Hi, I'd like us to build a benchtop dispenser that fills standard 96-well plates (ANSI/SLAS 1 to 4, 14.35 mm high). It's for small residue-testing labs that still pipette by hand. It needs eight channels, each with its own reagent and its own dose, and any channel has to reach any well. It should hold three plates per load and have somewhere on board to prime the lines. Doses run from 50 to 300 µL, repeatable within 5% once calibrated, and with all eight channels running a plate at 200 µL a well should take no more than 20 s. People will run it from a built-in touchscreen of about 10 inches.

Lab benches are crowded. It should stand on 700 x 420 mm (mains plug not counted) under a shelf at 350 mm, and whatever moves must stay within 1.1 m of bench width. One person has to lift it, so 18 kg at most. Allow 1 kg for plates and liquid, and 50 N from a hand leaning on anything that sticks out. Somebody will spill a plateful, say 30 mL, and that mustn't reach the electrics. Reagent should only touch parts that are cheap to replace, and the pumping parts that wear must be changed without tools. Power is 230 V through an ordinary IEC lead.

We'd sell about 60 a year, and I want parts and labour under €3,500 each. We're a small instrument maker with a sheet-metal and machining shop. There is money for a handful of small moulds, nothing bigger than a fist, and one fitter builds each machine with hand tools.

The designer's answer:

**What the brief asks of the machine**

Two needs shape everything: any channel to any well, and 20 s a plate. Eight needles serve 96 wells in 12 stops. At 200 µL and 20 s that leaves about 1.7 s a stop for moving and dosing. The load cases are 1 kg on the plates and a 50 N hand on the worst overhang. I measure x along the base, y to the back and z up from the bench.

**Moving plates, nearly still needles**

A head travelling over fixed plates would drag eight liquid lines along more than 400 mm. Instead the plates ride on a tray in x, and a small head moves only in y. No electric cable then moves.

Eight needles in one row would need 14 well pitches, 126 mm, to bring each needle to each row. Two columns of four need ten pitches, 90 mm. The head gets 96 mm between stops.

The left plate's first column and the priming trough's middle are 430 mm apart, so the tray travels 445 mm. It is 500 long and sweeps 945 mm of bench, overhanging a 590 mm base at both ends. A base that covered the whole sweep would break the 700 mm limit.

A bridge over the tray would put a leg where plates are loaded, so the head rides on a cantilever from a tower behind. The tower also holds pumps, electronics and the screen in a sloping hood.

**Pumps that wet only a tube**

Syringe pumps bring valves and seals into contact with reagent. One shaft driving eight tubes is cheaper but cannot give eight doses. So there are eight separate peristaltic heads, each rotor directly on its motor's 5 mm shaft.

A silicone tube of 1 mm bore lies at 13 mm radius: 2π x 13 x 0.785 = 64 µL a turn, less what the rollers displace, about 50. The smallest dose is thus one turn, which passes all four rollers and evens out their pulses. At 300 rpm a channel gives 250 µL/s, which leaves the 0.5 mm needle at 250/0.196 = 1.3 m/s, a clean jet.

I allow 10 N of squeeze a roller, three rollers at once and drag of a third: 3 x 10 x 0.33 x 13 mm = 0.13 N m. The motor gives 0.21 running. The squeeze is an assumption to test.

The bed over the tube lifts off when two tabs are pinched, and the cap stays on. The lift is 20.5 mm, which sets the 67.5 mm height pitch: 21 mm is free above each bed. Two columns of four fill the right wall, with all liquid outside the case. Lines of 1.6 mm run through open clips and hang in bows that give slack for the head.

**Tray: one rail, two legs**

A 12 mm profile rail carries two blocks 70 mm apart. Two 5 mm legs rise from the carriage through 7 mm slots in the base cover. A hand 10 mm in from the tray's left end acts 305 mm from the blocks' middle: 50 x 305/70 = 218 N, plus 25 N of direct load, against a rail rated at 2.84 kN.

The 8 mm deck sees about 30 MPa where the wells thin it (13,100 N mm, I about 2,350 mm⁴). Alone it could droop 2.4 mm, more than the 1.5 mm gap over the base. The skin's two skirts, 37 deep and 2.5 thick, add about nine times the deck's stiffness. The carriage's 5 mm bridges twist as well, so whether a leaning hand makes the tray touch the base is to be tested.

The tray's motor gives 0.21 N m running at 6.37 mm radius, 33 N; the belt limits this to 26. Three kilograms at 2.5 m/s² need 7.5 N, plus about 5 N of friction.

Nests of 128.4 x 86.1 leave 0.3 mm a side round a plate. Under each, a closed well of 116 x 74 x 4.5 holds 38 mL. What gets through the slots leaves by drains in the floor plate. The slots end beside the motor and short of the home sensor's board.

**Arm and head**

The arm is a milled beam with a web between the belt's runs, on a flat plate. With 50 N at the nose, 161 mm ahead of the upright, the beam alone bends 0.15 mm. Stress is about 21 MPa where screw and dowel holes weaken it. Dowels set upright, plate and beam square to the tray.

The head's motor gives 0.09 N m running, or 14 N. A head of about 0.2 kg needs 0.5 N to accelerate and a few newtons for friction.

Plates share one height, so needle height is set by hand with an M5 screw over 20 mm. A third motor axis would work against the price. At the lower stop the tips clear a plate by 3 mm. The needle bar comes off on two dowels with its lines attached.

The bar is also the needles' guard. It reaches down round them as a blunt block and ends 1.5 mm below the tips, still 1.6 mm above a plate at the lower stop. Each needle stands in a 5 mm bore, which clears a hanging drop of about 3 mm. Whether a fingertip pressed against a bore stays off the needle is to be tested.

**What 60 a year allows**

Moulded covers are ruled out by size and volume. Base and tower are laser-cut aluminium, bent, TIG welded and ground. Slots and fixing holes that must be true are cut after welding, and the floor plate stands 1.5 mm clear of both shells. Front wall, hood floor and rear panel are 1.5 mm steel.

Most frame and motion pieces are milled or turned from 6061. The liquid lines' clips, the duct and the rollers are acetal. Only the pump heads reach 480 a year, so body, bed and cap are moulded in PBT-GF30. That takes three small moulds, and asks for even walls, draft and latches without side cores.

**Bought parts and wiring**

Motors, rails, belts, bearings, needles, tubing, screen, stop button, fan and a 24 V, 200 W supply are bought. Eight pumps deliver 8 x 0.21 x 31.4 = 53 W at the shafts, which leaves room for losses.

One controller with ten drivers sits on the left wall. Pump leads cross under the roof; the tray's leads lie on the floor and pass to the tower in a closed duct. The C14 inlet is fused and switched, and the floor plate, tower shell, front wall, hood floor and rear panel are earthed.

A latching stop button sits on the hood's left cheek, 63 mm behind its nose. Each of its two contacts holds in a relay on the controller. The relays lie in series in the drivers' 24 V, so either one cuts all ten motors without the controller's program. The controller reads the voltage behind the relays; when that fails, it ends the run and takes all ten enables away. So releasing the button starts nothing: the run is started again on the screen, after homing.

**Building and servicing**

The floor plate takes rail, tray drive and leads first, then the base shell and tray. Upright and arm follow. The tower shell, already holding controller, screen, stop button and pump motors, comes down over them. Hood floor, pump heads and rear panel close it. The rear panel sinks 7 mm and comes off backward for service; the hood floor drops a little and comes out forward for the screen. The stop button goes in after the screen and comes out before it.

**Check against the brief**

- Eight channels, any well, three plates, priming: met; both travels cover every needle and the trough.
- 50 to 300 µL: met by calculation, one to six turns.
- 200 µL plate in 20 s: met by calculation; 12 x 0.8 s dosing plus 11 moves of 0.3 s is 13 s.
- Repeatability of 5%: to be tested. The squeeze depends on the tube's wall, bought within 0.05 mm.
- Screen: met, 10.1 inch.
- Size: met, 590 x 373 x 305 mm; sweep 945 mm.
- Mass: estimated at 16 kg, to be weighed.
- 1 kg on the plates: met. Even at the tray's end, 10 N puts 10 x 305/70 + 5 = 49 N on a block, against 2.84 kN; the bare deck sees 6 MPa and droops 0.5 mm of its 1.5 mm gap.
- 50 N: arm and base cover are met by calculation (the arm's 21 MPa against a yield of about 240; the base's 92 x 5 mm strip between the slots, with 50 x 508/4 = 6,350 N mm, sees 17 MPa against 65 for weld-softened 5052, and sinks 2 mm of the 6 free); tray, head, pumps, screen, hood floor and stop button are to be tested. With the tray fully left, a hand on its rear left corner tips the machine most easily about the line from the foot ahead of the tray's motor to the left rear foot. The hand acts 267 mm outside that line, 13.4 N m, and tray and 1 kg of plates add 0.6. The other 14 kg act about 197 mm inside it, 27 N m. That is a margin of 1.9, and it is larger about every other line between the feet. Feet 195 mm out in front and 110 behind would leave 1.3, where I want at least 1.5. Test this first.
- Spill: to be tested. The well under a plate holds 38 mL, but liquid has to seep past the plate's rim to reach it, and the base's slots are open. Drips from them can meet the tray motor's socket and the tray's home sensor board. So the board must be lacquered on both sides, with the light barrier's gap masked, and the fitter must seal both plugs with neutral silicone once the leads are in. Neither is in the model yet.
- Cheap wetted parts: met; tubes, lines, unions, needles and trough are all replaceable.
- Wearing pump parts changed without tools: met for the tubes; missed for the rollers, which need the cap's screw and a set screw undone. Rotor and cap must come off and go back on by hand; what any play this gives the rotor does to the dose is to be tested. Still to be worked out are a drive on the shaft's flat that a hand can pull off but that doesn't creep, and a hold for the cap in place of its screw.
- 230 V, IEC lead: met.
- €3,500: not costed; parts and labour must be added up before release. Open-loop steppers, hand-set height, one tray rail and three moulds serve it.
- Small moulds: met, three, for parts of at most 54 x 47 x 26 mm.
- One fitter with hand tools: not shown; a trial build must settle it, above all the press fits and the lowering of the tower shell.

Trade-offs I accept: 44 mm deep-well plates do not fit under the needles. At the top of the height travel the upper guide bushes keep only about 2 mm on their pins.

Lost steps stay open: they go unnoticed until the next homing, and would put doses in the wrong wells. Before release the controller's program must home both axes after each load and report any steps lost.

The screen's stop and the mains switch alone would not protect a hand, and nor would a stop button alone: the moving tray can carry a hand into the needles before anyone presses it. That is why the needles have their blunt guard. The stop button, within reach at the front, cuts the motors' supply, so that a caught hand can push the tray back.

The model that follows doesn't have the hand-changed rotor and cap yet. They hold up its release because the brief demands them.

design.py (build123d, millimetres) builds the pieces and their assembly, and ends with product, the parts list, where each made piece names the folder of its shop programs. Part 1 of 4:

FILE: design.py
"""Benchtop microplate dispenser: eight peristaltic pumps, a three-plate tray and a cantilever head."""

import math
from functools import cache

from build123d import *


# Covers and frame pieces are drawn about the machine's datum: the bench under the middle of the base.
X, Y, Z = Vector(1, 0, 0), Vector(0, 1, 0), Vector(0, 0, 1)
LOW = (Align.CENTER, Align.CENTER, Align.MIN)
PITCH = {3: 0.5, 4: 0.7, 5: 0.8}  # metric coarse threads
CLEAR = {3: 3.4, 4: 4.5, 5: 5.5}  # their clearance holes
CLINCH = {3: (4.2, 6.3, 1.5), 4: (5.4, 7.9, 2)}  # self-clinching nuts: shank, body, height
SINK_D = 6.8  # countersink for ISO 10642 M3
COUNTERBORE = 6  # for M3 cap screws
PRESS, SLIDE, RUN = 0.02, 0.05, 0.1  # a reamed hole's size under or over its pin
STUD_HOLE, LOOSE_HOLE = 5, 4  # clear the flange of an M3 weld stud, and an M3 screw in a welded or bent piece
WELD_PLAY = 1.5  # between a welded shell and what stands in it; the holes that place a shell are cut after welding
SKIN_T, PANEL_T = 2.5, 1.5  # aluminium skins, steel panels
EDGE_BREAK = 0.3  # brushed off the covers' cut edges where a hand meets them
SMALL_DOWEL, DOWEL_D, DOWEL_L, DOWEL_DEEP = 2.5, 4, 10, 6  # ISO 2338 pins, and how deep they are pressed in
BAND_T, BAND_SHUT, BAND_REACH, STUD_FLANGE = 1.2, 2.6, 8, 1  # a P-clip's band, its two legs together, and from the lead's side to its screw

# Base
FOOT_H = 3
FLOOR_T = 6
FLOOR_TOP = FOOT_H + FLOOR_T
BASE_L, BASE_W, BASE_TOP = 590, 145, 49
BASE_CORNER, BASE_EDGE = 12, 5
BASE_UNDER, BASE_SEAM = BASE_TOP - BASE_EDGE, 260  # the cover's underside, and the wall's two welds at the back
SLOT_Y, SLOT_W, SLOT_RIGHT = 49.5, 7, 262
SLOT_LEFT = -246  # short of the tray's motor
LUG_BAR, LUG_W, LUG_L = 10, 15, 30  # tapped bars that are welded into the covers
COVER_LUGS = [(x, s * (BASE_W / 2 - SKIN_T - LUG_W / 2)) for x in (-205, 0, 205) for s in (-1, 1)]
DRAIN_D, DRAINS = 8, [(x, s * SLOT_Y) for x in (-230, -135, 0, 135, 235) for s in (-1, 1)]  # under the slots
NECK_HALF = 129.5  # the floor plate between base and tower
LEAD_X, LEAD_Y = -90, 32  # the tray's leads lie on the floor, and cross to the tower in a duct
LEAD_CLIPS = [(d, Pos(x, LEAD_Y, FLOOR_TOP) * Rot(0, 0, 90)) for d, x in ((3, -160), (4, -50), (4, 75), (4, 200))]  # bore and place
DUCT_W, DUCT_H, DUCT_Y, DUCT_WAY = 24, 6, (46, 106), (8, 3.2)
DUCT_TOP, DUCT_SCREWS = FLOOR_TOP + DUCT_H, [(LEAD_X - 8, DUCT_Y[0] + 8), (LEAD_X + 8, DUCT_Y[1] - 8)]
FEET = [(-262, -52), (262, -52), (-262, 4), (262, 52), (-128, 268), (128, 268)]  # far out, against tipping; the third stands ahead of the tray's motor

# Tower and hood
TOWER_HALF, TOWER_FRONT, TOWER_BACK, TOWER_TOP = 145, 83, 285, 305
NOSE_Y, HOOD_Z, CREASE_Y, SLOPE = -58, 207, 71, 27
NOSE_R, BACK_R, CREASE_R, ROOF_EDGE = 15, 10, 8, 2
FRONT_RETURN, BACK_RETURN = 14, 30
DRIP_LIP, LIP_LAP = 14, 6  # the roof folds down outside the rear panel, and laps its top edge
PANEL_Z = (FLOOR_TOP - 1, TOWER_TOP - DRIP_LIP + LIP_LAP)  # the rear panel can sink clear of the lip on the bench
SEAM_Y = -20  # the walls' weld, on the left cheek
INSIDE = TOWER_HALF - SKIN_T
WALL_Y = TOWER_FRONT + 1
WALL_HALF = TOWER_HALF - FRONT_RETURN - 0.5
SIN, COS, TAN = (f(math.radians(SLOPE)) for f in (math.sin, math.cos, math.tan))
BEZEL = Plane((0, CREASE_Y, TOWER_TOP), X, (0, -SIN, COS))  # the sloping face; y runs up to the crease
BEZEL_L = 145.5
SCREEN_W, SCREEN_H, SCREEN_DOWN, SCREEN_GAP = 224, 126, 71, 1  # the cover glass, over a 10.1 inch active area of 222.7 x 125.3
MODULE_W, MODULE_H, MODULE_T = 235, 143, 6.5  # a stock 10.1 inch panel of 1024 x 600 with its touch sensor
GASKET_H, GASKET_T, GASKET_SEAT = 138, 3, 2  # the gasket ends short of the crease, and is squeezed by a third
MODULE_BACK = -GASKET_SEAT - MODULE_T
SCREEN = BEZEL.location * Pos(0, -SCREEN_DOWN, -SKIN_T)
SCREEN_STUD_X, SCREEN_CLAMP_W, SCREEN_CLAMP_T, SCREEN_HEEL, SCREEN_TOE = 128, 12, 2, 6, 7.5
SCREEN_CLAMPS = [SCREEN * Rot(0, 0, turn) * Pos(SCREEN_STUD_X, y) for turn in (0, 180) for y in (-40, 40)]
PORT = Plane((INSIDE, 15, 258), (0, COS, SIN), X).location  # USB Type-C socket in the right cheek
PORT_EARS = [(-13, 0, 0), (13, 0, 0)]
BUTTON = Plane((-TOWER_HALF, 5, 236), Y, -X).location  # stop button on the left cheek
BUTTON_D, BUTTON_DEEP, BUTTON_THREAD, BUTTON_NUT_D, BUTTON_NUT_H = 16, 30, 10, 21, 3
WINDOW_LEFT, WINDOW_RIGHT, WINDOW_Z, WINDOW_TOP = -25, 5, 99, 150
FLAG_WAY = (-36, 111)  # left edge and top of the way for the head's flag
HOOD_FLOOR_Z, HOOD_RAIL, HOOD_RAIL_L, HOOD_RAIL_HOLES = HOOD_Z + 0.3, LUG_BAR, 110, [(-45, 0, 0), (45, 0, 0)]
HOOD_RAILS = [Pos(x, y, HOOD_FLOOR_Z + PANEL_T) * Rot(0, 0, turn) for x, y, turn in ((0, NOSE_Y + SKIN_T + HOOD_RAIL / 2, 0), (INSIDE - HOOD_RAIL / 2, 17, 90), (HOOD_RAIL / 2 - INSIDE, 17, 90))]
FRAME_TOP = 295  # of the pump plate and the side post
WALL_FEET = [(x, WALL_Y + 13) for x in (-115, -65, 30, 100)]
WALL_LIP, WALL_LIP_NUTS = 18, [(x, WALL_Y - 10, HOOD_FLOOR_Z + 2 * PANEL_T) for x in (-110, 110)]  # the front wall's lips lie on the hood's floor
APRON_NUTS = [(x, WALL_Y, 180) for x in (WINDOW_LEFT - 11, WINDOW_RIGHT + 11)]
BACK_NUTS = [(x, TOWER_BACK, z) for x in (-122, 122) for z in (22, 153, 284)]
VENT_PITCH, BACK_VENTS = 10, [((101, 80), 1, 12), ((-75, 35), 3, 4)]  # middle, columns and rows
EARTH_FLOOR, EARTH_BACK, EARTH_SHELL = (0, 245, FLOOR_TOP), (52, TOWER_BACK, 30), (-INSIDE, 245, 60)  # masked bare of paint
EARTH_WALL, EARTH_HOOD = (50, WALL_Y + PANEL_T, 60), ((WINDOW_LEFT + WINDOW_RIGHT) / 2, WALL_Y, 190)  # likewise
LUG_PALM, EARTH_NUT_H = 0.75, 4.6

# Pumps: x across the head, y up, z out of the wall
PUMP_COLUMNS, PUMP_TOP, PUMP_PITCH = (124, 234), 266, 67.5
PUMP_SITES = [(y, PUMP_TOP - k * PUMP_PITCH) for y in PUMP_COLUMNS for k in range(4)]
PUMP_W, PUMP_H, PUMP_D, PUMP_FLANGE, PUMP_WALL = 52, 44, 20, 2.5, 2
PUMP_BOSS, PUMP_TONGUE, PUMP_SCREW_Y, SLIT_Y, SLIT_W = 27, 26, -17.5, -7.3, 2.5  # the slits clamp the tube on its unions
DRAFT, SHUT_OFF = 0.6, 3  # of the walls, and of a window's edges, where core and cavity shut on each other
ROOT_R, ROOM_R, CEILING_R = PUMP_WALL / 2, 1.1, 0.8  # at the spigot's roots, and in a cored room's upright and top corners, which would sink if fuller
BED_R, TUBE_D, TUBE_BORE, TUBE_Z, TUBE_BEND = 14.5, 3, 1, 10.2, 5  # about 50 uL a turn
TUBE_SQUEEZED = 1.3  # between roller and bed; with draft and play the tube's two walls are squeezed by a quarter, which shuts its small bore
ROLLER_D, ROLLERS, ROLLER_PIN, ROTOR_D, ROTOR_L, ROTOR_CHEEK = 7, 4, 3, 27, 14, 3  # the cheeks stand above the rollers and keep the tube on them
ROLLER_ORBIT, ROLLER_L, ROLLER_BORE = BED_R - TUBE_SQUEEZED - ROLLER_D / 2, ROTOR_L - 2 * ROTOR_CHEEK - 0.4, ROLLER_PIN + RUN
ROTOR_HUB = 2 * ROLLER_ORBIT - ROLLER_D - 0.6
PUMP_FIXINGS, PUMP_PAD, SPIGOT_D = [(-20.3, 4), (20.3, 4)], 4.1, 26
GUIDE_PAD, BED_PLAY = 17.35, 0.15  # the bed slides down over the screws' pads, which begin this far from the middle
LATCH_X, LATCH_T, LATCH_TOP, LATCH_HOOK, LATCH_TAB = 15.3, 1.6, 8.3, 0.65, 2.5  # two legs hook under the body; a pinch on their tabs frees the bed
FACE_BEVEL = (3.5, 1.5)
CAP_INSERT, CAP_INSERT_L, TONGUE_T = 3.5, 4, 1.8  # M2.5 heat-set insert
PUMP_PLATE_T, PUMP_PLATE_Y = 4, (98, 262)
SIDE_Y, SIDE_SCREWS_Z = 188, (28, 281)
PUMP_PLATE_FEET = [(INSIDE - 16, y) for y in (135, 225)]
POST_W, POST_T, POST_THREAD = 30, 12, 11.5
POST_FEET = [(POST_T / 2 - INSIDE, SIDE_Y + y) for y in (-9, 9)]

# The liquid lines lie flat on the right wall and under the hood, pinched in open clips
LINE_D, LINE_PITCH, LINE_BEND = 1.6, 1.8, 5
GRIP_W, GRIP_H, GRIP_GAP, GRIP_LIP = 6.4, 4.5, 1.3, 0.5  # a clip's foot, the gap under its finger, and the lip that keeps the lines in
WALL_CLIP_Y = (94.3, 157)  # ahead of the front pumps and behind them, clear of their beds' lift
RISER_CLIPS = [Plane((TOWER_HALF, WALL_CLIP_Y[0], z + 27), -Y, X).location for _, z in PUMP_SITES[2:4]]  # over pumps 3 and 4, whose lines they keep off the tray
GAP_CLIPS = [[Plane((TOWER_HALF, y, z + 35), Z, X).location for y in WALL_CLIP_Y] for _, z in PUMP_SITES[1:3]]  # the rear pumps' lines pass in pairs behind the lifted beds
WALL_CLIPS = RISER_CLIPS + [place for pair in GAP_CLIPS for place in pair]
LINES_TURN, LINE_CLIP_PITCH = 15, 75  # from the hood's right corner to the middle of the head's travel
LINE_CLIPS = [Plane((116, 55, HOOD_FLOOR_Z), -Y, -Z).location * Rot(0, 0, -LINES_TURN) * Pos(0, k * LINE_CLIP_PITCH) for k in range(3)]
LINE_ORDER = (2, 7, 8, 4, 3, 6, 5, 1)  # the pumps' lines in those clips, from the back
LINE_BOW = (20, 42)  # left of its needle and above it: each line's slack for the head's travel with the needles down

# Bought drive parts
NEMA17 = dict(side=42.3, length=40, holes=31, deep=4.5, shaft=24, cap=8, corner=4.5)
NEMA14 = dict(side=35, length=34, holes=26, deep=4, shaft=22, cap=7, corner=4)
MOTOR_PILOT, MOTOR_SHAFT, MOTOR_FLAT = 22, 5, 2
ROTOR_BORE = MOTOR_SHAFT + 0.02
MGN12 = dict(w=12, h=8, waist=10, pitch=25, sink=4.5, top=13, gap=3, wide=27, long=34.7, steel=21.7, bx=15, by=20, deep=3.5)
MGN9 = dict(w=9, h=6.5, waist=7.4, pitch=20, sink=3.5, top=10, gap=2, wide=20, long=28.9, steel=18.9, bx=10, by=15, deep=3)
BELT_PITCH, BELT_W, BELT_BACK, BELT_LAND, BELT_TOOTH = 2, 6, 0.38, 0.25, 0.7  # GT2
PULLEY_TEETH, PULLEY_L, PULLEY_MID = 20, 16, 11.5
PULLEY_R = PULLEY_TEETH * BELT_PITCH / math.tau
IDLER_D, IDLER_TREAD, IDLER_W, SHIM_T = 24, 17.2, 9, 1
IDLER_R = IDLER_TREAD / 2 + BELT_LAND + BELT_TOOTH
BEARING_BORE, BEARING_D, BEARING_W = 5, 13, 4  # 695
BEARING_SEAT = BEARING_D - 0.012  # N7
CLAMP_L, CLAMP_W, CLAMP_T, CLAMP_HOLES, GROOVE_W, GROOVE_H = 20.5, 22, 5, (-7.5, 7.5), 1.3, 0.8
CLAMP_GROOVES = [(k - 4.5) * BELT_PITCH for k in range(10)]
BUMPER_D, BUMPER_H, SLEEVE_D, SET_SCREW_L = 10, 5, 5, 4
FLAG_L, FLAG_W, FLAG_T, FLAG_HOLES = 28, 7, 1, (3.5, 10.5)
BOARD_T, SPACER_H = 1.6, 10
SENSOR_BOARD, SENSOR_AT, SENSOR_SOCKET, SENSOR_HOLES = (34, 26), (-9.5, -7), (-9.5, 6.5), [(2.5, 7), (12, 7)]

# Tray axis
TRAY_RANGE = (-295, 150)
RAIL_Y, RAIL_L, RAIL_Z = -17, 550, FLOOR_TOP - 1
RAIL_HOLES = [((k - 10.5) * MGN12["pitch"], RAIL_Y) for k in range(22)]
SPINE_X, SPINE_L, SPINE_W, SPINE_FLOOR, BLOCK_SPACING = -sum(TRAY_RANGE) / 2, 100, 29, 5, 70
BLOCK_HOLES = [(SPINE_X + b * BLOCK_SPACING / 2 + i * MGN12["bx"] / 2, RAIL_Y + j * MGN12["by"] / 2) for b in (-1, 1) for i in (-1, 1) for j in (-1, 1)]
BUMPERS = [(s * (TRAY_RANGE[1] + SPINE_X + (BLOCK_SPACING + MGN12["long"] + BUMPER_D) / 2), RAIL_Y - 11.5) for s in (-1, 1)]
DRIVE_X, DRIVE_Y, DRIVE_Z, BRACKET_T = -268, 24, 24.5, 6
BELT_Y = DRIVE_Y - BRACKET_T - SHIM_T - IDLER_W / 2
IDLER_X, IDLER_Z = 277, DRIVE_Z + PULLEY_R - IDLER_R  # for a belt of 1140
BRACKET_FEET = [(x, DRIVE_Y - BRACKET_T / 2) for x in (-236, -216)]
TENSIONER_T, TENSIONER_TAIL = 7, 5  # the idler's post slides 1 clear of the home sensor's board
IDLER_FEET = [(IDLER_X + x, DRIVE_Y - BRACKET_T + TENSIONER_T / 2) for x in (-40, -22)]
LEG_X, LEG_L, LEG_T = 80.5, 56, 5
BRIDGE_Z, BRIDGE_T = DRIVE_Z + PULLEY_R + BELT_BACK, 5
TRAY_FLAG = Plane((LEG_X + 13, SLOT_Y + LEG_T / 2, 30.5), X, Y).location
TRAY_SENSOR = Pos(275.5, SLOT_Y + (LEG_T + FLAG_T) / 2 + SENSOR_AT[0], FLOOR_TOP + SPACER_H) * Rot(0, 0, -90)

# Tray: x from its own middle
TRAY_X, TRAY_L, TRAY_W, TRAY_TOP, SKIRT_H, SKIRT_R = 7, 500, 160, 65, 37, 12
NEST_PLATE_T, DECK_L, DECK_T, WELL_Z = 4, 478, 8, 54  # the plates stand on the deck; the wells are sunk into it
DECK_TOP = TRAY_TOP - SKIN_T - NEST_PLATE_T
DECK_Z = DECK_TOP - DECK_T
PLATE_L, PLATE_W, PLATE_H, WELL_PITCH = 127.76, 85.48, 14.35, 9  # ANSI/SLAS 1 to 4
NEST_L, NEST_W, NEST_R = 128.4, 86.1, 1.55  # takes an ANSI/SLAS 1 footprint, down to its sharpest corners of R1.58
LEAD_IN, LEAD_IN_ANGLE, SKIN_BACK, WELL_RELIEF = 2.4, 30, 1.2, 0.8  # the skin's edge stands over the nest's lead-in, so no ledge is left
DRIP_L, DRIP_W = 116, 74  # a well under each plate holds a plate's fill, 38 mL
NESTS = [-22 + 142 * k for k in (-1, 0, 1)]
FINGER_L, FINGER_W, FINGER_Y = 88, 16.5, 55.5
TROUGH_X, TROUGH_W, TROUGH_L, TROUGH_H, TROUGH_RIM = 216.5, 32, 115, 14.5, 2
TRAY_SCREWS = [(x, y) for x in (-228, -93, 49, 180) for y in (-53, 53)]
LEG_SCREWS = [(x, y, z) for x, z in ((61, DECK_TOP), (93, WELL_Z)) for y in (-SLOT_Y, SLOT_Y)]
LEG_DOWEL_L, LEG_DOWELS = 18, [(70, -SLOT_Y), (70, SLOT_Y)]  # through deck and nest plate

# Arm
ARM_X, ARM_W, ARM_Z, ARM_T, ARM_NOSE = -11, 26, 106, 5, -50
ARM_TOP = ARM_Z + ARM_T
ARM_BELT_Z = ARM_TOP + SHIM_T + IDLER_W / 2
BEAM_Z, BEAM_TOP, BEAM_FRONT, BEAM_W, BEAM_STOP = 122, 131, -44, 24, 3
WEB_X, WEB_T = ARM_X - 1, 6
WEB_SCREWS = [(WEB_X, y) for y in (-25, 10, 45, 80, 131)]
UPRIGHT_W, UPRIGHT_Y, UPRIGHT_T = 50, 131, 28
UPRIGHT_HOLES = [(ARM_X + x, UPRIGHT_Y + y) for x in (-19, 19) for y in (-8, 8)]
UPRIGHT_DOWELS, WEB_DOWELS = [(x, UPRIGHT_Y) for x, _ in UPRIGHT_HOLES[::2]], [(WEB_X, y) for y in (-8, 105)]  # set the arm square to the tray
ARM_MOTOR = (ARM_X - IDLER_R + PULLEY_R, 169)  # for a belt of 488, whose clamped run lies parallel to the rail
ARM_RAIL_L, RAIL_SHOULDER = 155, 1.5
ARM_RAIL_Y = BEAM_FRONT + BEAM_STOP + ARM_RAIL_L / 2
ARM_RAIL_HOLES = [(ARM_X, ARM_RAIL_Y + (k - 3.5) * MGN9["pitch"]) for k in range(8)]
ARM_STOP, STOP_HEAD = ARM_RAIL_HOLES[6], 5.5  # this rail screw stands on a sleeve, and its head stops the block

# Head
HEAD_Y = BEAM_FRONT + BEAM_STOP + MGN9["long"] / 2
HEAD_TRAVEL = ARM_STOP[1] - STOP_HEAD / 2 - HEAD_Y - MGN9["long"] / 2  # ten pitches of the wells, and an overtravel at each end
OVERTRAVEL = 3
SADDLE_Z, SADDLE_T, SADDLE_L, SADDLE_LEFT, SADDLE_RIGHT, CAP_T = BEAM_TOP + MGN9["top"], 5.5, 31, -33, 2.5, 1
SADDLE_HOLES = [(ARM_X + i * MGN9["by"] / 2, HEAD_Y + j * MGN9["bx"] / 2) for i in (-1, 1) for j in (-1, 1)]
HEAD_X, HEAD_T, LUG_Z, LUG_T = -31, 6, 98, 5
HEAD_PLATE_HOLES = [(HEAD_X + HEAD_T / 2, y) for y in (-37, -20)]
HEAD_CLAMP_Y, HEAD_CLAMP_X, HEAD_BELT_X = BEAM_FRONT + SADDLE_L - CLAMP_L / 2, HEAD_X + 2.5, ARM_X - IDLER_R
HEAD_GROOVES = [(HEAD_BELT_X + BELT_LAND + GROOVE_H - GROOVE_W / 2, HEAD_CLAMP_Y + u, ARM_BELT_Z - BELT_W / 2 - 0.2) for u in CLAMP_GROOVES]
HEAD_FLAG = Plane((HEAD_X, -FLAG_L, 103.5), Y, -X).location  # it meets the barrier 1 past the last row
HEAD_SENSOR = Pos(HEAD_X - FLAG_T / 2 - SENSOR_AT[0], 101, ARM_Z - SPACER_H - BOARD_T)
KNOB_AT, KNOB_D, KNOB_TOP = (-50, -44), 20, 143.5
GUIDES, GUIDE_L, GUIDE_PIN_L, BUSH_D, BUSH_L = [(x, -34) for x in (-52.5, -36.5)], 12, 35, 5.5, 4  # two pins, each in two PTFE-lined bushes
GUIDE_D, JOURNAL_D, SCREW_D, STEM_D, RELIEF_D, COLLAR_D = 4, 5, 5, 3, 3.8, 10
THRUST_D, THRUST_T, WASHER_D, WASHER_T, END_PLAY = 12, 1.5, 10, 1, 0.2  # two collars hold the lug between them: the upper on a PTFE washer, the lower as a hard stop
THRUST_L = THRUST_T + (WASHER_T + LUG_T + END_PLAY) / 2
RING_CORD, RING_SEAT, RING_ROOM = 2, 1.6, 10  # an O-ring, sunk in the lug and squeezed by a fifth, keeps the screw set
SLIDER_Z, SLIDER_T, SLIDER_LEFT, SLIDER_Y, SLIDER_LEG = 118, 9, -64, (-53, -29), 6
WING_W, WING_T, WING_FRONT = 20, 2, -48
HEIGHT_RANGE = (LUG_Z + LUG_T - SLIDER_Z, 5)  # at the lower stop the tips clear the plates by 3
SCREW_SEAT, SCREW_COLLAR, SCREW_KNOB = LUG_Z + LUG_T + WASHER_T + THRUST_T, SLIDER_Z + SLIDER_T + HEIGHT_RANGE[1], KNOB_TOP - 6
SCREW_NUT, STEM_THREAD = SCREW_SEAT - 2 * THRUST_L, 6
SCREW_TIP = SCREW_NUT - 5
THRUST_ROOM, THRUST_DEEP = THRUST_D + 1, WASHER_T + THRUST_T + 0.5  # the slider comes down over the upper collar
PLATE_ROW = -3.5 * WELL_PITCH  # the plates' front row
NEEDLE_COLUMNS = [SLIDER_LEFT - 5 - k * WELL_PITCH for k in range(2)]  # two by four, so that every needle reaches every well
NEEDLE_ROWS = [PLATE_ROW - OVERTRAVEL + (k - 3) * WELL_PITCH for k in range(4)]
NEEDLES = [(x, y) for x in NEEDLE_COLUMNS for y in NEEDLE_ROWS]
NEEDLE_X, NEEDLE_Y = sum(NEEDLE_COLUMNS) / 2, sum(NEEDLE_ROWS) / 4
BAR_W, BAR_H, BAR_Z, NEEDLE_GUIDE, LINE_WAY = 19, 12, 108, 1.1, 3
BAR_TOP = BAR_Z + BAR_H
NEEDLE_D, NEEDLE_BORE, NEEDLE_L, NEEDLE_THREAD, NEEDLE_HEX, NEEDLE_BARB = 1, 0.5, 29, 4.5, 2.5, 5  # hexagon and barb stand above the bar
GUARD_Z, GUARD_BORE = BAR_TOP - NEEDLE_L - 1.5, 5  # the bar's lower part guards hands from the tips
BAR_HOLES, BAR_DOWELS = ([(y + WELL_PITCH / 2, BAR_Z + z) for y in NEEDLE_ROWS[1:3]] for z in (4, 9))

# Electrics
CONTROLLER_W, CONTROLLER_H, STANDOFF_H = 140, 130, 20
CONTROLLER = Plane((STUD_FLANGE + STANDOFF_H - INSIDE, 175, 190), Y, X).location  # on the left wall
CONTROLLER_HOLES = [(x, y, 0) for x in (-65, 65) for y in (-60, 0, 60)]
DRIVER_PITCH, SOCKET_ROW = 23, 58
SOCKET_ROWS = {1: ("pump 1", "pump 2", "pump 3", "pump 5", "pump 6"), -1: ("tray", "head", "pump 4", "pump 7", "pump 8")}
MOTOR_SOCKETS = {axis: ((k - 2) * DRIVER_PITCH, row * SOCKET_ROW) for row, axes in SOCKET_ROWS.items() for k, axis in enumerate(axes)}
SOCKETS = {"supply": (62, -12), "fan": (63, 38), "screen": (-63, 28), "stop": (-63, 44), "head home": (-63, -14), "tray home": (-63, -30), **MOTOR_SOCKETS}
LOOM_CLIPS = [(10, Plane((x, CONTROLLER.position.Y, TOWER_TOP - SKIN_T - STUD_FLANGE), Y, -Z).location) for x in (55, -55)]  # the pumps' leads cross under the roof
MAINS_CLIP = (5, Plane((-2, TOWER_BACK, 43), Z, -Y).location)
SUPPLY = Plane((-54, TOWER_BACK, 175), -Z, -Y).location
SUPPLY_HOLES = [(x, y, 0) for x in (-75, 75) for y in (-25, 25)]
INLET = Plane((30, TOWER_BACK + PANEL_T, 75), -X, Y).location
INLET_HOLES, INLET_CUT = [(-20, 0, 0), (20, 0, 0)], (27.5, 47.5)  # IEC 60320 C14
INLET_DEEP, INLET_TABS = 24, [(-4, 14), (4, 14), (0, -11.5)]  # live and neutral after fuse and switch, and earth
FAN = Plane((35, TOWER_BACK, 235), X, -Y).location
FAN_HOLES = [(x, y, 0) for x in (-25, 25) for y in (-25, 25)]


# ---- Features that many pieces share

def at(point, way=Z):
    """A place whose z axis points that way."""
    return Plane(Vector(point), z_dir=way).location


def level(points, z):
    return [(x, y, z) for x, y, *_ in points]


def on(place, points):
    """Points of a placed part, in the machine's frame."""
    return [(place * Pos(*p)).position for p in points]


def clip_holes(clips, z=0):
    """Where the screws of P-clips stand, z above their seats."""
    return [(place * Pos(d / 2 + BAND_REACH, 0, z)).position for d, place in clips]


def origins(places):
    return [place.position for place in places]


def square(pitch):
    return [(i * pitch / 2, j * pitch / 2, 0) for i in (-1, 1) for j in (-1, 1)]


def block(x0, x1, y0, y1, z0, z1, r=0, mode=Mode.ADD):
    """A block between these faces, its upright edges rounded by r."""
    with BuildSketch(Plane.XY.offset(z0), mode=Mode.PRIVATE) as plan:
        with Locations(((x0 + x1) / 2, (y0 + y1) / 2)):
            RectangleRounded(x1 - x0, y1 - y0, r) if r else Rectangle(x1 - x0, y1 - y0)
    extrude(plan.sketch, z1 - z0, mode=mode)


def drill(points, way, d, depth):
    with Locations(*[at(p, way) for p in points]):
        Cylinder(d / 2, depth, align=LOW, mode=Mode.SUBTRACT)


def tap(points, way, d, depth):
    """Blind threads, drilled three pitches deeper."""
    drill(points, way, d, depth)
    drill(points, way, d - PITCH[d], depth + 3 * PITCH[d])


def countersink(points, way, depth):
    drill(points, way, CLEAR[3], depth)
    with Locations(*[at(p, way) for p in points]):
        Cone(SINK_D / 2, CLEAR[3] / 2, (SINK_D - CLEAR[3]) / 2, align=LOW, mode=Mode.SUBTRACT)


def outline(plane, corners):
    """A closed sketch through (u, v) or (u, v, radius)."""
    with BuildSketch(mode=Mode.PRIVATE) as sketch:
        turn = sum(a[0] * b[1] - b[0] * a[1] for a, b in zip(corners, [*corners[1:], corners[0]]))
        Polygon(*[c[:2] for c in (corners if turn > 0 else corners[::-1])], align=None)
        for u, v, *radius in corners:
            if radius:
                fillet(sketch.vertices().sort_by_distance((u, v, 0))[0], radius[0])
    return plane * sketch.sketch


def bent(plane, path, t):
    """The section of a bent sheet. The path is its outer face, with each bend's outer radius; it turns left, toward the metal."""
    ways = [(Vector(b[:2]) - Vector(a[:2])).normalized() for a, b in zip(path, path[1:])]
    lefts = [Vector(-w.Y, w.X) for w in (ways[0], *ways, ways[-1])]
    shifts = [(a + b) * (t / (1 + a.dot(b))) for a, b in zip(lefts, lefts[1:])]
    inner = [(u + s.X, v + s.Y, *[r - t for r in radius]) for (u, v, *radius), s in zip(path, shifts)]
    return outline(plane, [*path, *inner[::-1]])


def break_edges(sheet, t, where=lambda edge: True):
    """Chamfers a sheet's cut edges, but not its round holes."""
    cuts = [f for f in sheet.faces() if 2 * f.area < t * f.outer_wire().length and not any(e.is_closed for e in f.edges())]
    edges = [e for f in cuts for e in f.edges()]
    chamfer([e for e in edges if edges.count(e) == 1 and where(e)], EDGE_BREAK)


def turned(profile):
    """Revolves (radius, z) about the z axis."""
    revolve(outline(Plane.XZ, profile), Axis.Z)


# ---- Base

def make_floor_plate():
    x, y, r, tower = BASE_L / 2 - SKIN_T - WELD_PLAY, BASE_W / 2 - SKIN_T - WELD_PLAY, BASE_CORNER - SKIN_T, INSIDE - WELD_PLAY
    notch_x, notch_y = DRIVE_X + NEMA17["side"] / 2 + 2, DRIVE_Y - BRACKET_T - 0.5
    front, back = TOWER_FRONT + SKIN_T + WELD_PLAY, TOWER_BACK - SKIN_T - WELD_PLAY
    with BuildPart() as plate:
        extrude(outline(Plane.XY.offset(FOOT_H), [
            (-x, -y, r), (x, -y, r), (x, y, r), (NECK_HALF, y), (NECK_HALF, front), (tower, front, 3), (tower, back, r), (-tower, back, r),
            (-tower, front, 3), (-NECK_HALF, front), (-NECK_HALF, y), (notch_x, y, 2), (notch_x, notch_y), (-x, notch_y, 2)]), FLOOR_T)
        block(-RAIL_L / 2 - 5, RAIL_L / 2 + 5, RAIL_Y - MGN12["w"] / 2 - 0.05, RAIL_Y + MGN12["w"] / 2 + 0.05, RAIL_Z, FLOOR_TOP, 4.5, Mode.SUBTRACT)  # seat for a 12 mm profile rail
        drill(level(RAIL_HOLES + BUMPERS + WALL_FEET + IDLER_FEET + DUCT_SCREWS + [tuple(p) for p in on(TRAY_SENSOR, SENSOR_HOLES)], FOOT_H), Z, 3, FLOOR_T)
        drill(clip_holes(LEAD_CLIPS), -Z, 4, FLOOR_T)
        drill(level(BRACKET_FEET, FOOT_H), Z, CLEAR[3], FLOOR_T)
        drill(level(COVER_LUGS, FOOT_H), Z, LOOSE_HOLE, FLOOR_T)
        drill(level(UPRIGHT_HOLES + PUMP_PLATE_FEET + POST_FEET + [EARTH_FLOOR], FOOT_H), Z, CLEAR[4], FLOOR_T)
        drill(level(UPRIGHT_DOWELS, FOOT_H), Z, DOWEL_D + SLIDE, FLOOR_T)
        drill([(s * (RAIL_L + 5) / 2, RAIL_Y, FOOT_H) for s in (-1, 1)], Z, CLEAR[4], FLOOR_T)  # drain the rail's seat
        drill(level(DRAINS, FOOT_H), Z, DRAIN_D, FLOOR_T)
        block(IDLER_X - 11, IDLER_X + 8, BELT_Y - 10, BELT_Y + 5, FOOT_H, FLOOR_TOP, 2, Mode.SUBTRACT)  # lets the belt pass under the idler's flange
    return plate.part


def base_cover_blank():
    with BuildPart() as blank:
        block(-BASE_L / 2, BASE_L / 2, -BASE_W / 2, BASE_W / 2, BASE_UNDER, BASE_TOP, BASE_CORNER)
    return blank.part


def base_slots():
    with BuildSketch(Plane.XY.offset(BASE_UNDER), mode=Mode.PRIVATE) as slots:
        with Locations(*[((SLOT_LEFT + SLOT_RIGHT) / 2, y) for y in (-SLOT_Y, SLOT_Y)]):
            SlotOverall(SLOT_RIGHT - SLOT_LEFT, SLOT_W)
    return slots.sketch


def make_base_cover():
    """Lies on the wall's edge; the seam is TIG welded and ground flush. The slots are milled after that, and the lugs drilled true to them."""
    half = NEMA17["side"] / 2
    with BuildPart() as cover:
        block(-BASE_L / 2, BASE_L / 2, -BASE_W / 2, BASE_W / 2, FOOT_H, BASE_TOP, BASE_CORNER)
        fillet(cover.edges().group_by(Axis.Z)[-1], BASE_EDGE)
        add(base_cover_blank(), mode=Mode.INTERSECT)
        extrude(base_slots(), BASE_EDGE, mode=Mode.SUBTRACT)
        block(DRIVE_X - half - 1, DRIVE_X + half + 7, DRIVE_Y - BRACKET_T - 3, DRIVE_Y + NEMA17["length"] + 3, BASE_UNDER, BASE_TOP - SKIN_T, 4.5, Mode.SUBTRACT)  # room over the motor
    return cover.part


def make_base_wall():
    x, y, r = BASE_L / 2, BASE_W / 2, BASE_CORNER
    with BuildPart() as wall:
        extrude(bent(Plane.XY.offset(FOOT_H), [(-BASE_SEAM, y), (-x, y, r), (-x, -y, r), (x, -y, r), (x, y, r), (BASE_SEAM, y)], SKIN_T), BASE_UNDER - FOOT_H)
    return wall.part


def make_base_back():
    neck, left, right, top = NECK_HALF + WELD_PLAY, LEAD_X - DUCT_W / 2 - WELD_PLAY, LEAD_X + DUCT_W / 2 + WELD_PLAY, DUCT_TOP + 1
    with BuildPart() as back:
        extrude(outline(Plane.XZ.offset(-BASE_W / 2), [
            (-BASE_SEAM, FOOT_H), (-neck, FOOT_H), (-neck, FLOOR_TOP), (left, FLOOR_TOP), (left, top, 1.5), (right, top, 1.5), (right, FLOOR_TOP),  # way for the leads' duct
            (neck, FLOOR_TOP), (neck, FOOT_H), (BASE_SEAM, FOOT_H), (BASE_SEAM, BASE_UNDER), (-BASE_SEAM, BASE_UNDER)]), SKIN_T)
    return back.part


def make_cover_lug():
    with BuildPart() as lug:
        Box(LUG_L, LUG_W, LUG_BAR, align=LOW)
        drill([(0, 0, 0)], Z, 3, LUG_BAR)
    return lug.part


def make_lead_duct():  # is screwed down over the tray's leads, from inside the base to inside the tower, 13 under the tray's skirt
    wide, high = DUCT_WAY
    with BuildPart() as duct:
        block(LEAD_X - DUCT_W / 2, LEAD_X + DUCT_W / 2, *DUCT_Y, FLOOR_TOP, DUCT_TOP)
        block(LEAD_X - wide / 2, LEAD_X + wide / 2, *DUCT_Y, FLOOR_TOP, FLOOR_TOP + high, mode=Mode.SUBTRACT)
        drill(level(DUCT_SCREWS, FLOOR_TOP), Z, CLEAR[3], DUCT_H)
    return duct.part


def make_motor_bracket():
    half, tail = NEMA17["side"] / 2 - 0.5, BRACKET_FEET[1][0] + 6
    face = DRIVE_Y - BRACKET_T
    with BuildPart() as bracket:
        extrude(outline(Plane.XZ.offset(-DRIVE_Y), [
            (DRIVE_X - half, DRIVE_Z - half, 2), (DRIVE_X + half, DRIVE_Z - half, 2), (DRIVE_X + half, FLOOR_TOP, 2.1), (tail, FLOOR_TOP),
            (tail, DRIVE_Z, 2), (DRIVE_X + half, DRIVE_Z, 5), (DRIVE_X + half, DRIVE_Z + half, 2), (DRIVE_X - half, DRIVE_Z + half, 2)]), BRACKET_T)
        drill([(DRIVE_X, face, DRIVE_Z)], Y, MOTOR_PILOT + 0.2, BRACKET_T)  # NEMA 17 flange
        countersink(on(at((DRIVE_X, face, DRIVE_Z), Y), square(NEMA17["holes"])), Y, BRACKET_T)
        tap(level(BRACKET_FEET, FLOOR_TOP), Z, 3, 7.5)
    return bracket.part


def make_idler_post():  # slides under its two screws to tension the belt
    left, right, top, tail = IDLER_FEET[0][0] - 7, IDLER_X + 9, IDLER_Z + 8, FLOOR_TOP + TENSIONER_TAIL
    with BuildPart() as post:
        extrude(outline(Plane.XZ.offset(BRACKET_T - DRIVE_Y), [
            (left, FLOOR_TOP), (right, FLOOR_TOP), (right, top, 4), (IDLER_X - 9, top, 4), (IDLER_X - 9, tail, 4.5), (left, tail)]), -TENSIONER_T)
        drill([(IDLER_X, DRIVE_Y - BRACKET_T, IDLER_Z)], Y, 5, TENSIONER_T)
        with BuildSketch(Plane.XY.offset(FLOOR_TOP)):
            with Locations(*IDLER_FEET):
                SlotCenterToCenter(3, CLEAR[3])
        extrude(amount=TENSIONER_TAIL, mode=Mode.SUBTRACT)
    return post.part


def make_idler():
    flange, land = IDLER_W / 2 - 1, IDLER_W / 2 - BEARING_W
    half = [(BEARING_D / 2 - 1, land), (BEARING_SEAT / 2, land), (BEARING_SEAT / 2, IDLER_W / 2 - 0.3), (BEARING_D / 2 + 0.3, IDLER_W / 2),  # seat for a 695 bearing
            (IDLER_D / 2, IDLER_W / 2), (IDLER_D / 2, flange), (IDLER_TREAD / 2, flange)]
    with BuildPart() as idler:
        turned(half + [(r, -z) for r, z in half[::-1]])
    return idler.part


def make_tray_clamp():  # holds ten of the belt's teeth against the carriage
    land, wide = -BELT_BACK - BELT_LAND, BELT_W + 2
    with BuildPart() as clamp:
        block(-CLAMP_L / 2, CLAMP_L / 2, -CLAMP_W / 2, CLAMP_W / 2, -CLAMP_T, 0)
        block(-CLAMP_L / 2, CLAMP_L / 2, -wide / 2, wide / 2, land, 0, mode=Mode.SUBTRACT)
        with BuildSketch(Plane.XY.offset(land)):
            with Locations(*[(x, 0) for x in CLAMP_GROOVES]):
                SlotOverall(wide - 0.4, GROOVE_W, rotation=90)
        extrude(amount=-GROOVE_H, mode=Mode.SUBTRACT)
        drill([(0, y, 0) for y in CLAMP_HOLES], -Z, 3, CLAMP_T)
    return clamp.part


def make_bumper():  # stretched over its sleeve
    with BuildPart() as bumper:
        Cylinder(BUMPER_D / 2, BUMPER_H, align=LOW)
        Hole(SLEEVE_D / 2 - 0.2)
    return bumper.part


def make_home_flag():
    with BuildPart() as flag:
        block(0, FLAG_L, -FLAG_W / 2, FLAG_W / 2, 0, FLAG_T, 1)
        drill([(x, 0, 0) for x in FLAG_HOLES], Z, CLEAR[3], FLAG_T)
    return flag.part


def make_sensor_board():
    with BuildPart() as board:
        with BuildSketch():
            Rectangle(*SENSOR_BOARD)
            with Locations(*SENSOR_HOLES):
                Circle(1.6, mode=Mode.SUBTRACT)
        extrude(amount=BOARD_T)
    return board.part


# ---- Tray

def make_carriage():
    seat, top, wide = RAIL_Z + MGN12["top"], BRIDGE_Z + BRIDGE_T, SLOT_Y + LEG_T / 2
    datum = RAIL_Y - MGN12["wide"] / 2
    x0, x1, y0, y1 = SPINE_X - SPINE_L / 2, SPINE_X + SPINE_L / 2, datum - 4, RAIL_Y + SPINE_W / 2
    left, right = LEG_X - LEG_L / 2, LEG_X + LEG_L / 2
    with BuildPart() as carriage:
        extrude(outline(Plane.XY.offset(seat), [(x0, y0, 3), (left, y0, 5.5), (left, -wide), (right, -wide), (right, y0, 5.5), (x1, y0, 3), (x1, y1, 3),
                                                (right, y1, 5.5), (right, wide), (left, wide), (left, y1, 5.5), (x0, y1, 3)]), top - seat)
        for y in (-SLOT_Y, SLOT_Y):
            block(left, right, y - LEG_T / 2, y + LEG_T / 2, top, DECK_Z)
        block(x0, x1, y1, wide - LEG_T, seat, BRIDGE_Z, mode=Mode.SUBTRACT)  # bridges the belt
        block(x0, x1, -wide + LEG_T, y0, seat, BRIDGE_Z, mode=Mode.SUBTRACT)
        extrude(outline(Plane.XY.offset(seat), [(x0, y0, 3), (x1, y0, 3), (x1, datum), (x0, datum)]), -2)  # the blocks' datum sides bear on this lip
        drill(level(BLOCK_HOLES, top), -Z, CLEAR[3], top - seat)
        drill(level(BLOCK_HOLES, top), -Z, COUNTERBORE, top - seat - SPINE_FLOOR)
        drill([(LEG_X, BELT_Y + y, top) for y in CLAMP_HOLES], -Z, CLEAR[3], BRIDGE_T)
        tap([(TRAY_X + x, y, DECK_Z) for x, y, _ in LEG_SCREWS], -Z, 3, 9.5)
        drill([(TRAY_X + x, y, DECK_Z) for x, y in LEG_DOWELS], -Z, SMALL_DOWEL - PRESS, LEG_DOWEL_L - DECK_T - NEST_PLATE_T + 0.5)
        drill(on(TRAY_FLAG, [(x, 0, 0) for x in FLAG_HOLES]), -Y, 3, LEG_T)
    return carriage.part


def tray_nests(back=0.0):
    with BuildSketch(mode=Mode.PRIVATE) as nests:
        with Locations(*[(x, 0) for x in NESTS]):
            RectangleRounded(NEST_L + 2 * back, NEST_W + 2 * back, NEST_R + max(back, 0))
    return nests.sketch


def tray_wells(play=0.0):
    """Finger slots and the trough's well."""
    with BuildSketch(mode=Mode.PRIVATE) as wells:
        with Locations(*[(x, y) for x in NESTS for y in (-FINGER_Y, FINGER_Y)]):
            RectangleRounded(FINGER_L, FINGER_W, 3.2)
        with Locations((TROUGH_X, 0)):
            RectangleRounded(TROUGH_W + 0.5 + play, TROUGH_L + 0.5 + play, 3.2)
    return wells.sketch


def tray_openings(back):
    """In the two sheets over the deck the finger slots open into the nests, so that a plate is taken by its sides."""
    with BuildSketch(mode=Mode.PRIVATE) as openings:
        add([tray_nests(back), tray_wells(WELL_RELIEF)])
        with Locations(*[(x, 0) for x in NESTS]):
            RectangleRounded(FINGER_L, 2 * FINGER_Y + FINGER_W, 1.5)
    return openings.sketch


def make_tray_deck():
    with BuildPart() as deck:
        block(-DECK_L / 2, DECK_L / 2, -68, 68, DECK_Z, DECK_TOP, 3)
        extrude(Pos(0, 0, WELL_Z) * tray_wells(), DECK_T, mode=Mode.SUBTRACT)
        for x in NESTS:
            block(x - DRIP_L / 2, x + DRIP_L / 2, -DRIP_W / 2, DRIP_W / 2, WELL_Z, DECK_TOP, 8, Mode.SUBTRACT)
        drill(level(TRAY_SCREWS, DECK_Z), Z, 3, DECK_T)
        drill(LEG_SCREWS[2:], Z, 9, DECK_T)  # room for the countersink
        countersink(LEG_SCREWS, -Z, DECK_T)
        drill(level(LEG_DOWELS, DECK_Z), Z, SMALL_DOWEL + SLIDE, DECK_T)
    return deck.part


def nest_plate_blank(allowance=0.0):
    with BuildPart() as blank:
        block(-DECK_L / 2 - 3, DECK_L / 2 + 3, -71, 71, DECK_TOP, DECK_TOP + NEST_PLATE_T, 3)
        extrude(Pos(0, 0, DECK_TOP) * tray_openings(-allowance), NEST_PLATE_T, mode=Mode.SUBTRACT)
    return blank.part


def make_nest_plate():
    with BuildPart() as plate:
        add(nest_plate_blank())
        extrude(Pos(0, 0, DECK_TOP + NEST_PLATE_T - LEAD_IN) * tray_nests(), LEAD_IN, taper=-LEAD_IN_ANGLE, mode=Mode.SUBTRACT)
        drill(level(TRAY_SCREWS, DECK_TOP), Z, CLEAR[3], NEST_PLATE_T)
        drill(level(LEG_DOWELS, DECK_TOP), Z, SMALL_DOWEL + SLIDE, NEST_PLATE_T)
    return plate.part


def make_tray_skin(brushed=True):
    x, y, hem, r = TRAY_L / 2, TRAY_W / 2, TRAY_TOP - SKIRT_H, 2 * SKIN_T
    with BuildPart() as skin:
        extrude(bent(Plane.YZ, [(y, hem), (y, TRAY_TOP, r), (-y, TRAY_TOP, r), (-y, hem)], SKIN_T), x, both=True)
        extrude(outline(Plane.XZ, [(-x, hem, SKIRT_R), (x, hem, SKIRT_R), (x, TRAY_TOP + 1), (-x, TRAY_TOP + 1)]), TRAY_W, both=True, mode=Mode.INTERSECT)
        extrude(Pos(0, 0, TRAY_TOP - SKIN_T) * tray_openings(SKIN_BACK), SKIN_T, mode=Mode.SUBTRACT)
        countersink(level(TRAY_SCREWS, TRAY_TOP), -Z, SKIN_T)
        if brushed:  # the openings' lower edges lie on the nest plate
            break_edges(skin, SKIN_T, lambda e: abs(e.center().X) > x - 1 or abs(e.center().Z - TRAY_TOP + SKIN_T) > 0.1)
    return skin.part


def make_trough():
    x, y, ledge = TROUGH_W / 2, TROUGH_L / 2, TRAY_TOP - WELL_Z + 0.3
    with BuildPart() as trough:
        block(-x, x, -y, y, 0, ledge, 3.2)
        block(-x - TROUGH_RIM, x + TROUGH_RIM, -y - TROUGH_RIM, y + TROUGH_RIM, ledge, TROUGH_H, 2)
        block(1.5 - x, x - 1.5, 1.5 - y, y - 1.5, 2, TROUGH_H, 3.2, Mode.SUBTRACT)
    return trough.part


# ---- Tower

def under_roof(y):
    """The height of the sloping roof's underside."""
    return TOWER_TOP - (CREASE_Y - y) * TAN - SKIN_T / COS


def side_wall():
    """The right half of the walls, with its cheek and half the fascia."""
    x, top, r = TOWER_HALF, TOWER_TOP - SKIN_T, 2 * SKIN_T
    crease = CREASE_Y + SKIN_T * math.tan(math.radians(SLOPE / 2))
    back = [(x, TOWER_BACK, BACK_R), (x - BACK_RETURN, TOWER_BACK)]
    corner = (x - NOSE_R, NOSE_Y + NOSE_R)
    with BuildPart() as wall:
        extrude(bent(Plane.XY.offset(HOOD_Z), [(0, NOSE_Y), (x, NOSE_Y, NOSE_R), *back], SKIN_T), top - HOOD_Z)
        extrude(bent(Plane.XY.offset(FOOT_H), [(x, TOWER_FRONT + r + 1.5), *back], SKIN_T), HOOD_Z - FOOT_H)
        extrude(bent(Plane.XY.offset(FOOT_H), [(x - FRONT_RETURN, TOWER_FRONT), (x, TOWER_FRONT, r), (x, TOWER_FRONT + 20)], SKIN_T), HOOD_Z - FOOT_H - 1.5)  # the slit above it is a bend relief
        extrude(outline(Plane.YZ, [(corner[1], under_roof(corner[1])), (crease, top, CREASE_R - SKIN_T), (crease + 20, top), (crease + 20, top + 5), (corner[1], top + 5)]), x, mode=Mode.SUBTRACT)
        block(0, corner[0], NOSE_Y, corner[1], under_roof(NOSE_Y), top, mode=Mode.SUBTRACT)
        rays = [(Plane(corner, (math.sin(a), -math.cos(a), 0), (-math.cos(a), -math.sin(a), 0)), under_roof(corner[1] - NOSE_R * math.cos(a))) for a in (k * math.pi / 16 for k in range(9))]
        loft([outline(ray, [(NOSE_R - 5, z), (NOSE_R + 2, z), (NOSE_R + 2, top + 5), (NOSE_R - 5, top + 5)]) for ray, z in rays], mode=Mode.SUBTRACT)  # round the nose the cut edge climbs with the roof
        countersink([(x, SIDE_Y, z) for z in SIDE_SCREWS_Z], -X, SKIN_T)
        drill([p for p in BACK_NUTS if p[0] > 0], -Y, CLINCH[3][0], SKIN_T)
    return wall.part


def unwelded(edge):
    """A wall's top edge and its seam in the left cheek are welded; all its other edges lie bare."""
    return edge.bounding_box().min.Z < HOOD_Z + 1 and abs(edge.center().Y - SEAM_Y) > 0.1


def pump_places():
    return [Plane((TOWER_HALF, y, z), Y, X).location for y, z in PUMP_SITES]


def on_pumps(points):
    return [p for place in pump_places() for p in on(place, points)]


def make_right_wall(brushed=True):
    with BuildPart() as wall:
        add(side_wall())
        add(split(side_wall().mirror(Plane.YZ), Plane.XZ.offset(-SEAM_Y), mode=Mode.PRIVATE))
        drill(on_pumps([(0, 0)]), -X, SPIGOT_D + 2 * ROOT_R + 2, SKIN_T)  # clear the spigots' rounded roots
        drill(on_pumps(square(NEMA17["holes"])), -X, 8, SKIN_T)  # each motor's screws come out through these
        drill(on_pumps(PUMP_FIXINGS), -X, CLEAR[4], SKIN_T)
        drill(origins(WALL_CLIPS), -X, 3, SKIN_T)
        with BuildSketch(PORT):
            SlotOverall(12.5, 5)
        extrude(amount=SKIN_T, mode=Mode.SUBTRACT)
        if brushed:
            break_edges(wall, SKIN_T, unwelded)
    return wall.part

def make_left_wall(brushed=True):
    with BuildPart() as wall:
        add(side_wall())
        mirror(about=Plane.YZ, mode=Mode.REPLACE)
        split(bisect_by=Plane.XZ.offset(-SEAM_Y), keep=Keep.BOTTOM)
        drill([BUTTON.position], X, BUTTON_D + 0.3, SKIN_T)
        if brushed:
            break_edges(wall, SKIN_T, unwelded)
    return wall.part


def make_roof(brushed=True):
    """Lies on the walls' edges; the seam is TIG welded and ground round."""
    x, lip, r = TOWER_HALF, (CREASE_Y - BEZEL_L * COS, TOWER_TOP - BEZEL_L * SIN), 2 * SKIN_T
    with BuildPart() as roof:
        extrude(bent(Plane.YZ, [(TOWER_BACK, TOWER_TOP), (CREASE_Y, TOWER_TOP, CREASE_R), lip], SKIN_T), x, both=True)
        extrude(outline(Plane.XY.offset(TOWER_TOP), [(-x, -100), (x, -100), (x, TOWER_BACK, BACK_R), (-x, TOWER_BACK, BACK_R)]), -100, mode=Mode.INTERSECT)
        fillet(roof.edges().filter_by(lambda e: e.length < SKIN_T + 0.01 and e.center().Y < NOSE_Y + 5), NOSE_R + 1)
        show = [f for f in roof.faces() if f.normal_at().Z > 0.8]
        edges = [e for f in show for e in f.edges()]
        fillet([e for e in edges if sum(e.is_same(o) for o in edges) == 1], ROOF_EDGE)
        drip = [(TOWER_BACK + r, TOWER_TOP - DRIP_LIP), (TOWER_BACK + r, TOWER_TOP, r), (TOWER_BACK - BACK_R, TOWER_TOP)]
        extrude(bent(Plane.YZ, drip, SKIN_T), x - BACK_R, both=True)  # sheds a spill outside the rear panel
        with BuildSketch(SCREEN):
            RectangleRounded(SCREEN_W + 2 * SCREEN_GAP, SCREEN_H + 2 * SCREEN_GAP, 1.5)
        extrude(amount=SKIN_T, mode=Mode.SUBTRACT)
        if brushed:  # the window's outer edge, and the lip's lower ones
            chamfer([*roof.edges(Select.LAST).filter_by(BEZEL).group_by(Axis(BEZEL.origin, BEZEL.z_dir))[-1],
                     *roof.edges().filter_by(Axis.X).filter_by_position(Axis.Y, TOWER_BACK + 1, TOWER_BACK + r + 1).group_by(Axis.Z)[0]], EDGE_BREAK)
    return roof.part


def make_screen_gasket():
    with BuildPart() as gasket:
        with BuildSketch():
            RectangleRounded(MODULE_W, GASKET_H, 2)
            RectangleRounded(SCREEN_W, SCREEN_H, 1, mode=Mode.SUBTRACT)
        extrude(amount=GASKET_T)
    return gasket.part


def make_screen_clamp():  # its foot is screwed to the roof, and its toe presses the panel's rim onto the gasket
    t, r, edge = SCREEN_CLAMP_T, 1.6, MODULE_W / 2 - SCREEN_STUD_X
    toe, web, low = edge - SCREEN_TOE, edge + r, MODULE_BACK - t
    with BuildPart() as clamp:
        extrude(outline(Plane.XZ, [(SCREEN_HEEL, 0), (web, 0), (web, MODULE_BACK, r), (toe, MODULE_BACK), (toe, low), (web + t, low), (web + t, -t, r), (SCREEN_HEEL, -t)]),
                SCREEN_CLAMP_W / 2, both=True)
        drill([(0, 0, 0)], -Z, STUD_HOLE, t)
    return clamp.part


def make_front_wall():
    x, r, lip, notch = WALL_HALF, 2 * PANEL_T, WALL_LIP_NUTS[0][2], DUCT_W / 2 + 0.5
    with BuildPart() as wall:
        extrude(bent(Plane.XY.offset(FLOOR_TOP + 5), [(-x, WALL_Y + 12), (-x, WALL_Y, r), (x, WALL_Y, r), (x, WALL_Y + 12)], PANEL_T), HOOD_Z - FLOOR_TOP - 5.5)
        extrude(bent(Plane.YZ.offset(5 - x), [(WALL_Y, FLOOR_TOP + 20), (WALL_Y, FLOOR_TOP, r), (WALL_Y + 19, FLOOR_TOP)], PANEL_T), x + WALL_FEET[-1][0] + 7)  # foot
        for start, end in ((5 - x, WINDOW_LEFT - 25), (WINDOW_RIGHT + 25, x - 5)):
            extrude(bent(Plane.YZ.offset(start), [(WALL_Y + PANEL_T, HOOD_Z - 10), (WALL_Y + PANEL_T, lip, r), (WALL_Y - WALL_LIP, lip)], PANEL_T), end - start)
        left, top = FLAG_WAY
        extrude(outline(Plane.XZ.offset(-WALL_Y), [(left, WINDOW_Z, 2), (WINDOW_RIGHT, WINDOW_Z), (WINDOW_RIGHT, HOOD_Z), (WINDOW_LEFT, HOOD_Z), (WINDOW_LEFT, top, 2), (left, top, 2)]), -PANEL_T, mode=Mode.SUBTRACT)
        drill(level(WALL_FEET, FLOOR_TOP), Z, CLEAR[3], PANEL_T)
        extrude(outline(Plane.XZ.offset(-WALL_Y), [(LEAD_X - notch, FLOOR_TOP), (LEAD_X + notch, FLOOR_TOP), (LEAD_X + notch, DUCT_TOP + 1, 1), (LEAD_X - notch, DUCT_TOP + 1, 1)]),
                -20, mode=Mode.SUBTRACT)  # comes down over the leads' duct
        drill(WALL_LIP_NUTS, -Z, CLINCH[3][0], PANEL_T)
        drill(APRON_NUTS, Y, CLINCH[3][0], PANEL_T)
        drill([EARTH_WALL], -Y, 4, PANEL_T)
    return wall.part


def hood_screws():
    return level([p for rail in HOOD_RAILS for p in on(rail, HOOD_RAIL_HOLES)] + WALL_LIP_NUTS, HOOD_FLOOR_Z)


def make_hood_rail():  # welded inside the hood
    with BuildPart() as rail:
        Box(HOOD_RAIL_L, HOOD_RAIL, HOOD_RAIL, align=LOW)
        drill(HOOD_RAIL_HOLES, Z, 3, HOOD_RAIL)
    return rail.part


def make_hood_floor(brushed=True):  # comes off from below, for the screen; its apron closes the front wall above the arm
    x, z, r = INSIDE - 0.5, HOOD_FLOOR_Z, 2 * PANEL_T
    front, back, left, right = NOSE_Y + SKIN_T + 0.5, WALL_Y - r - 0.5, APRON_NUTS[0][0] - 9, APRON_NUTS[1][0] + 9
    with BuildPart() as floor:
        extrude(outline(Plane.XY.offset(z), [(-x, front, NOSE_R - SKIN_T), (x, front, NOSE_R - SKIN_T), (x, back, 1), (-x, back, 1)]), PANEL_T)
        extrude(bent(Plane.YZ.offset(left), [(WALL_Y, WINDOW_TOP), (WALL_Y, z + PANEL_T, r), (back - 10, z + PANEL_T)], PANEL_T), right - left)
        drill(APRON_NUTS, -Y, LOOSE_HOLE, PANEL_T)
        drill([EARTH_HOOD], -Y, 4, PANEL_T)
        drill(hood_screws(), Z, LOOSE_HOLE, PANEL_T)
        drill(origins(LINE_CLIPS), Z, CLINCH[3][0], PANEL_T)
        if brushed:
            break_edges(floor, PANEL_T)
    return floor.part


def line_grip(lines):
    """A finger that pinches this many lines against the wall. They slide in and out sideways, past its lip, without a tool."""
    root, tip = GRIP_W / 2, GRIP_W / 2 + lines * LINE_PITCH
    nose = tip + 1.8
    with BuildPart() as grip:
        extrude(outline(Plane.XZ, [(-root, 0), (root, 0), (root, GRIP_GAP, 0.8), (tip, GRIP_GAP, 0.8), (tip + 0.6, GRIP_GAP - GRIP_LIP - 0.1, 0.3),
                                   (nose, GRIP_GAP + GRIP_LIP, 0.5), (nose, GRIP_H, 1.5), (-root, GRIP_H)]), GRIP_W / 2, both=True)
        drill([(0, 0, 0)], Z, CLEAR[3], GRIP_H)
    return grip.part


def make_wall_clip():
    return line_grip(2)


def make_line_clip():
    return line_grip(len(LINE_ORDER))


def make_pump_plate():
    face = INSIDE - PUMP_PLATE_T
    with BuildPart() as plate:
        extrude(bent(Plane.XZ.offset(-PUMP_PLATE_Y[1]), [(INSIDE - 25, FLOOR_TOP), (INSIDE, FLOOR_TOP, 2 * PUMP_PLATE_T), (INSIDE, FRAME_TOP)], PUMP_PLATE_T), PUMP_PLATE_Y[1] - PUMP_PLATE_Y[0])
        drill(on_pumps([(0, 0)]), -X, SPIGOT_D + 1, 10)
        countersink(on_pumps(level(square(NEMA17["holes"]), -SKIN_T)), -X, PUMP_PLATE_T)  # NEMA 17 flanges
        drill(on_pumps(PUMP_FIXINGS), -X, 3, 10)
        drill([(face, SIDE_Y, z) for z in SIDE_SCREWS_Z], X, 3, PUMP_PLATE_T)
        drill(origins(rear for _, rear in GAP_CLIPS), -X, STUD_HOLE, 10)  # clear the tips of the wall clips' screws
        drill(level(PUMP_PLATE_FEET, FLOOR_TOP), Z, CLINCH[4][0], PUMP_PLATE_T)
    return plate.part


def make_side_post():  # carries the left wall
    with BuildPart() as post:
        block(-INSIDE, POST_T - INSIDE, SIDE_Y - POST_W / 2, SIDE_Y + POST_W / 2, FLOOR_TOP, FRAME_TOP)
        tap(level(POST_FEET, FLOOR_TOP), Z, 4, POST_THREAD)
        drill([(-INSIDE, SIDE_Y, z) for z in SIDE_SCREWS_Z], X, 3, POST_T)
    return post.part


def make_rear_panel(brushed=True):  # slides up behind the roof's lip
    x, face, (low, top) = TOWER_HALF - BACK_R - 5, Plane.XZ.offset(-TOWER_BACK), PANEL_Z
    with BuildPart() as panel:
        extrude(outline(face, [(-x, low, 3), (x, low, 3), (x, top, 3), (-x, top, 3)]), -PANEL_T)
        drill(BACK_NUTS, Y, LOOSE_HOLE, PANEL_T)
        drill(on(INLET, INLET_HOLES), -Y, CLEAR[3], PANEL_T)
        drill(on(SUPPLY, SUPPLY_HOLES) + on(FAN, FAN_HOLES) + clip_holes([MAINS_CLIP]) + [EARTH_BACK], Y, CLEAR[4], PANEL_T)
        with BuildSketch(INLET):
            RectangleRounded(*INLET_CUT, 1.5)
        with BuildSketch(FAN):  # grille
            for k in range(-3, 4):
                with Locations((0, 7 * k)):
                    SlotOverall(round(2 * math.sqrt(28**2 - (7 * k) ** 2)), 4.5)
        with BuildSketch(face):  # air comes in low, at the pumps' motors and under the controller
            for middle, columns, rows in BACK_VENTS:
                with Locations(middle):
                    with GridLocations(25, VENT_PITCH, columns, rows):
                        SlotOverall(20, 4)
        extrude(amount=PANEL_T, both=True, mode=Mode.SUBTRACT)
        if brushed:  # on the outside
            break_edges(panel, PANEL_T, lambda e: e.center().Y > TOWER_BACK + PANEL_T / 2)
    return panel.part
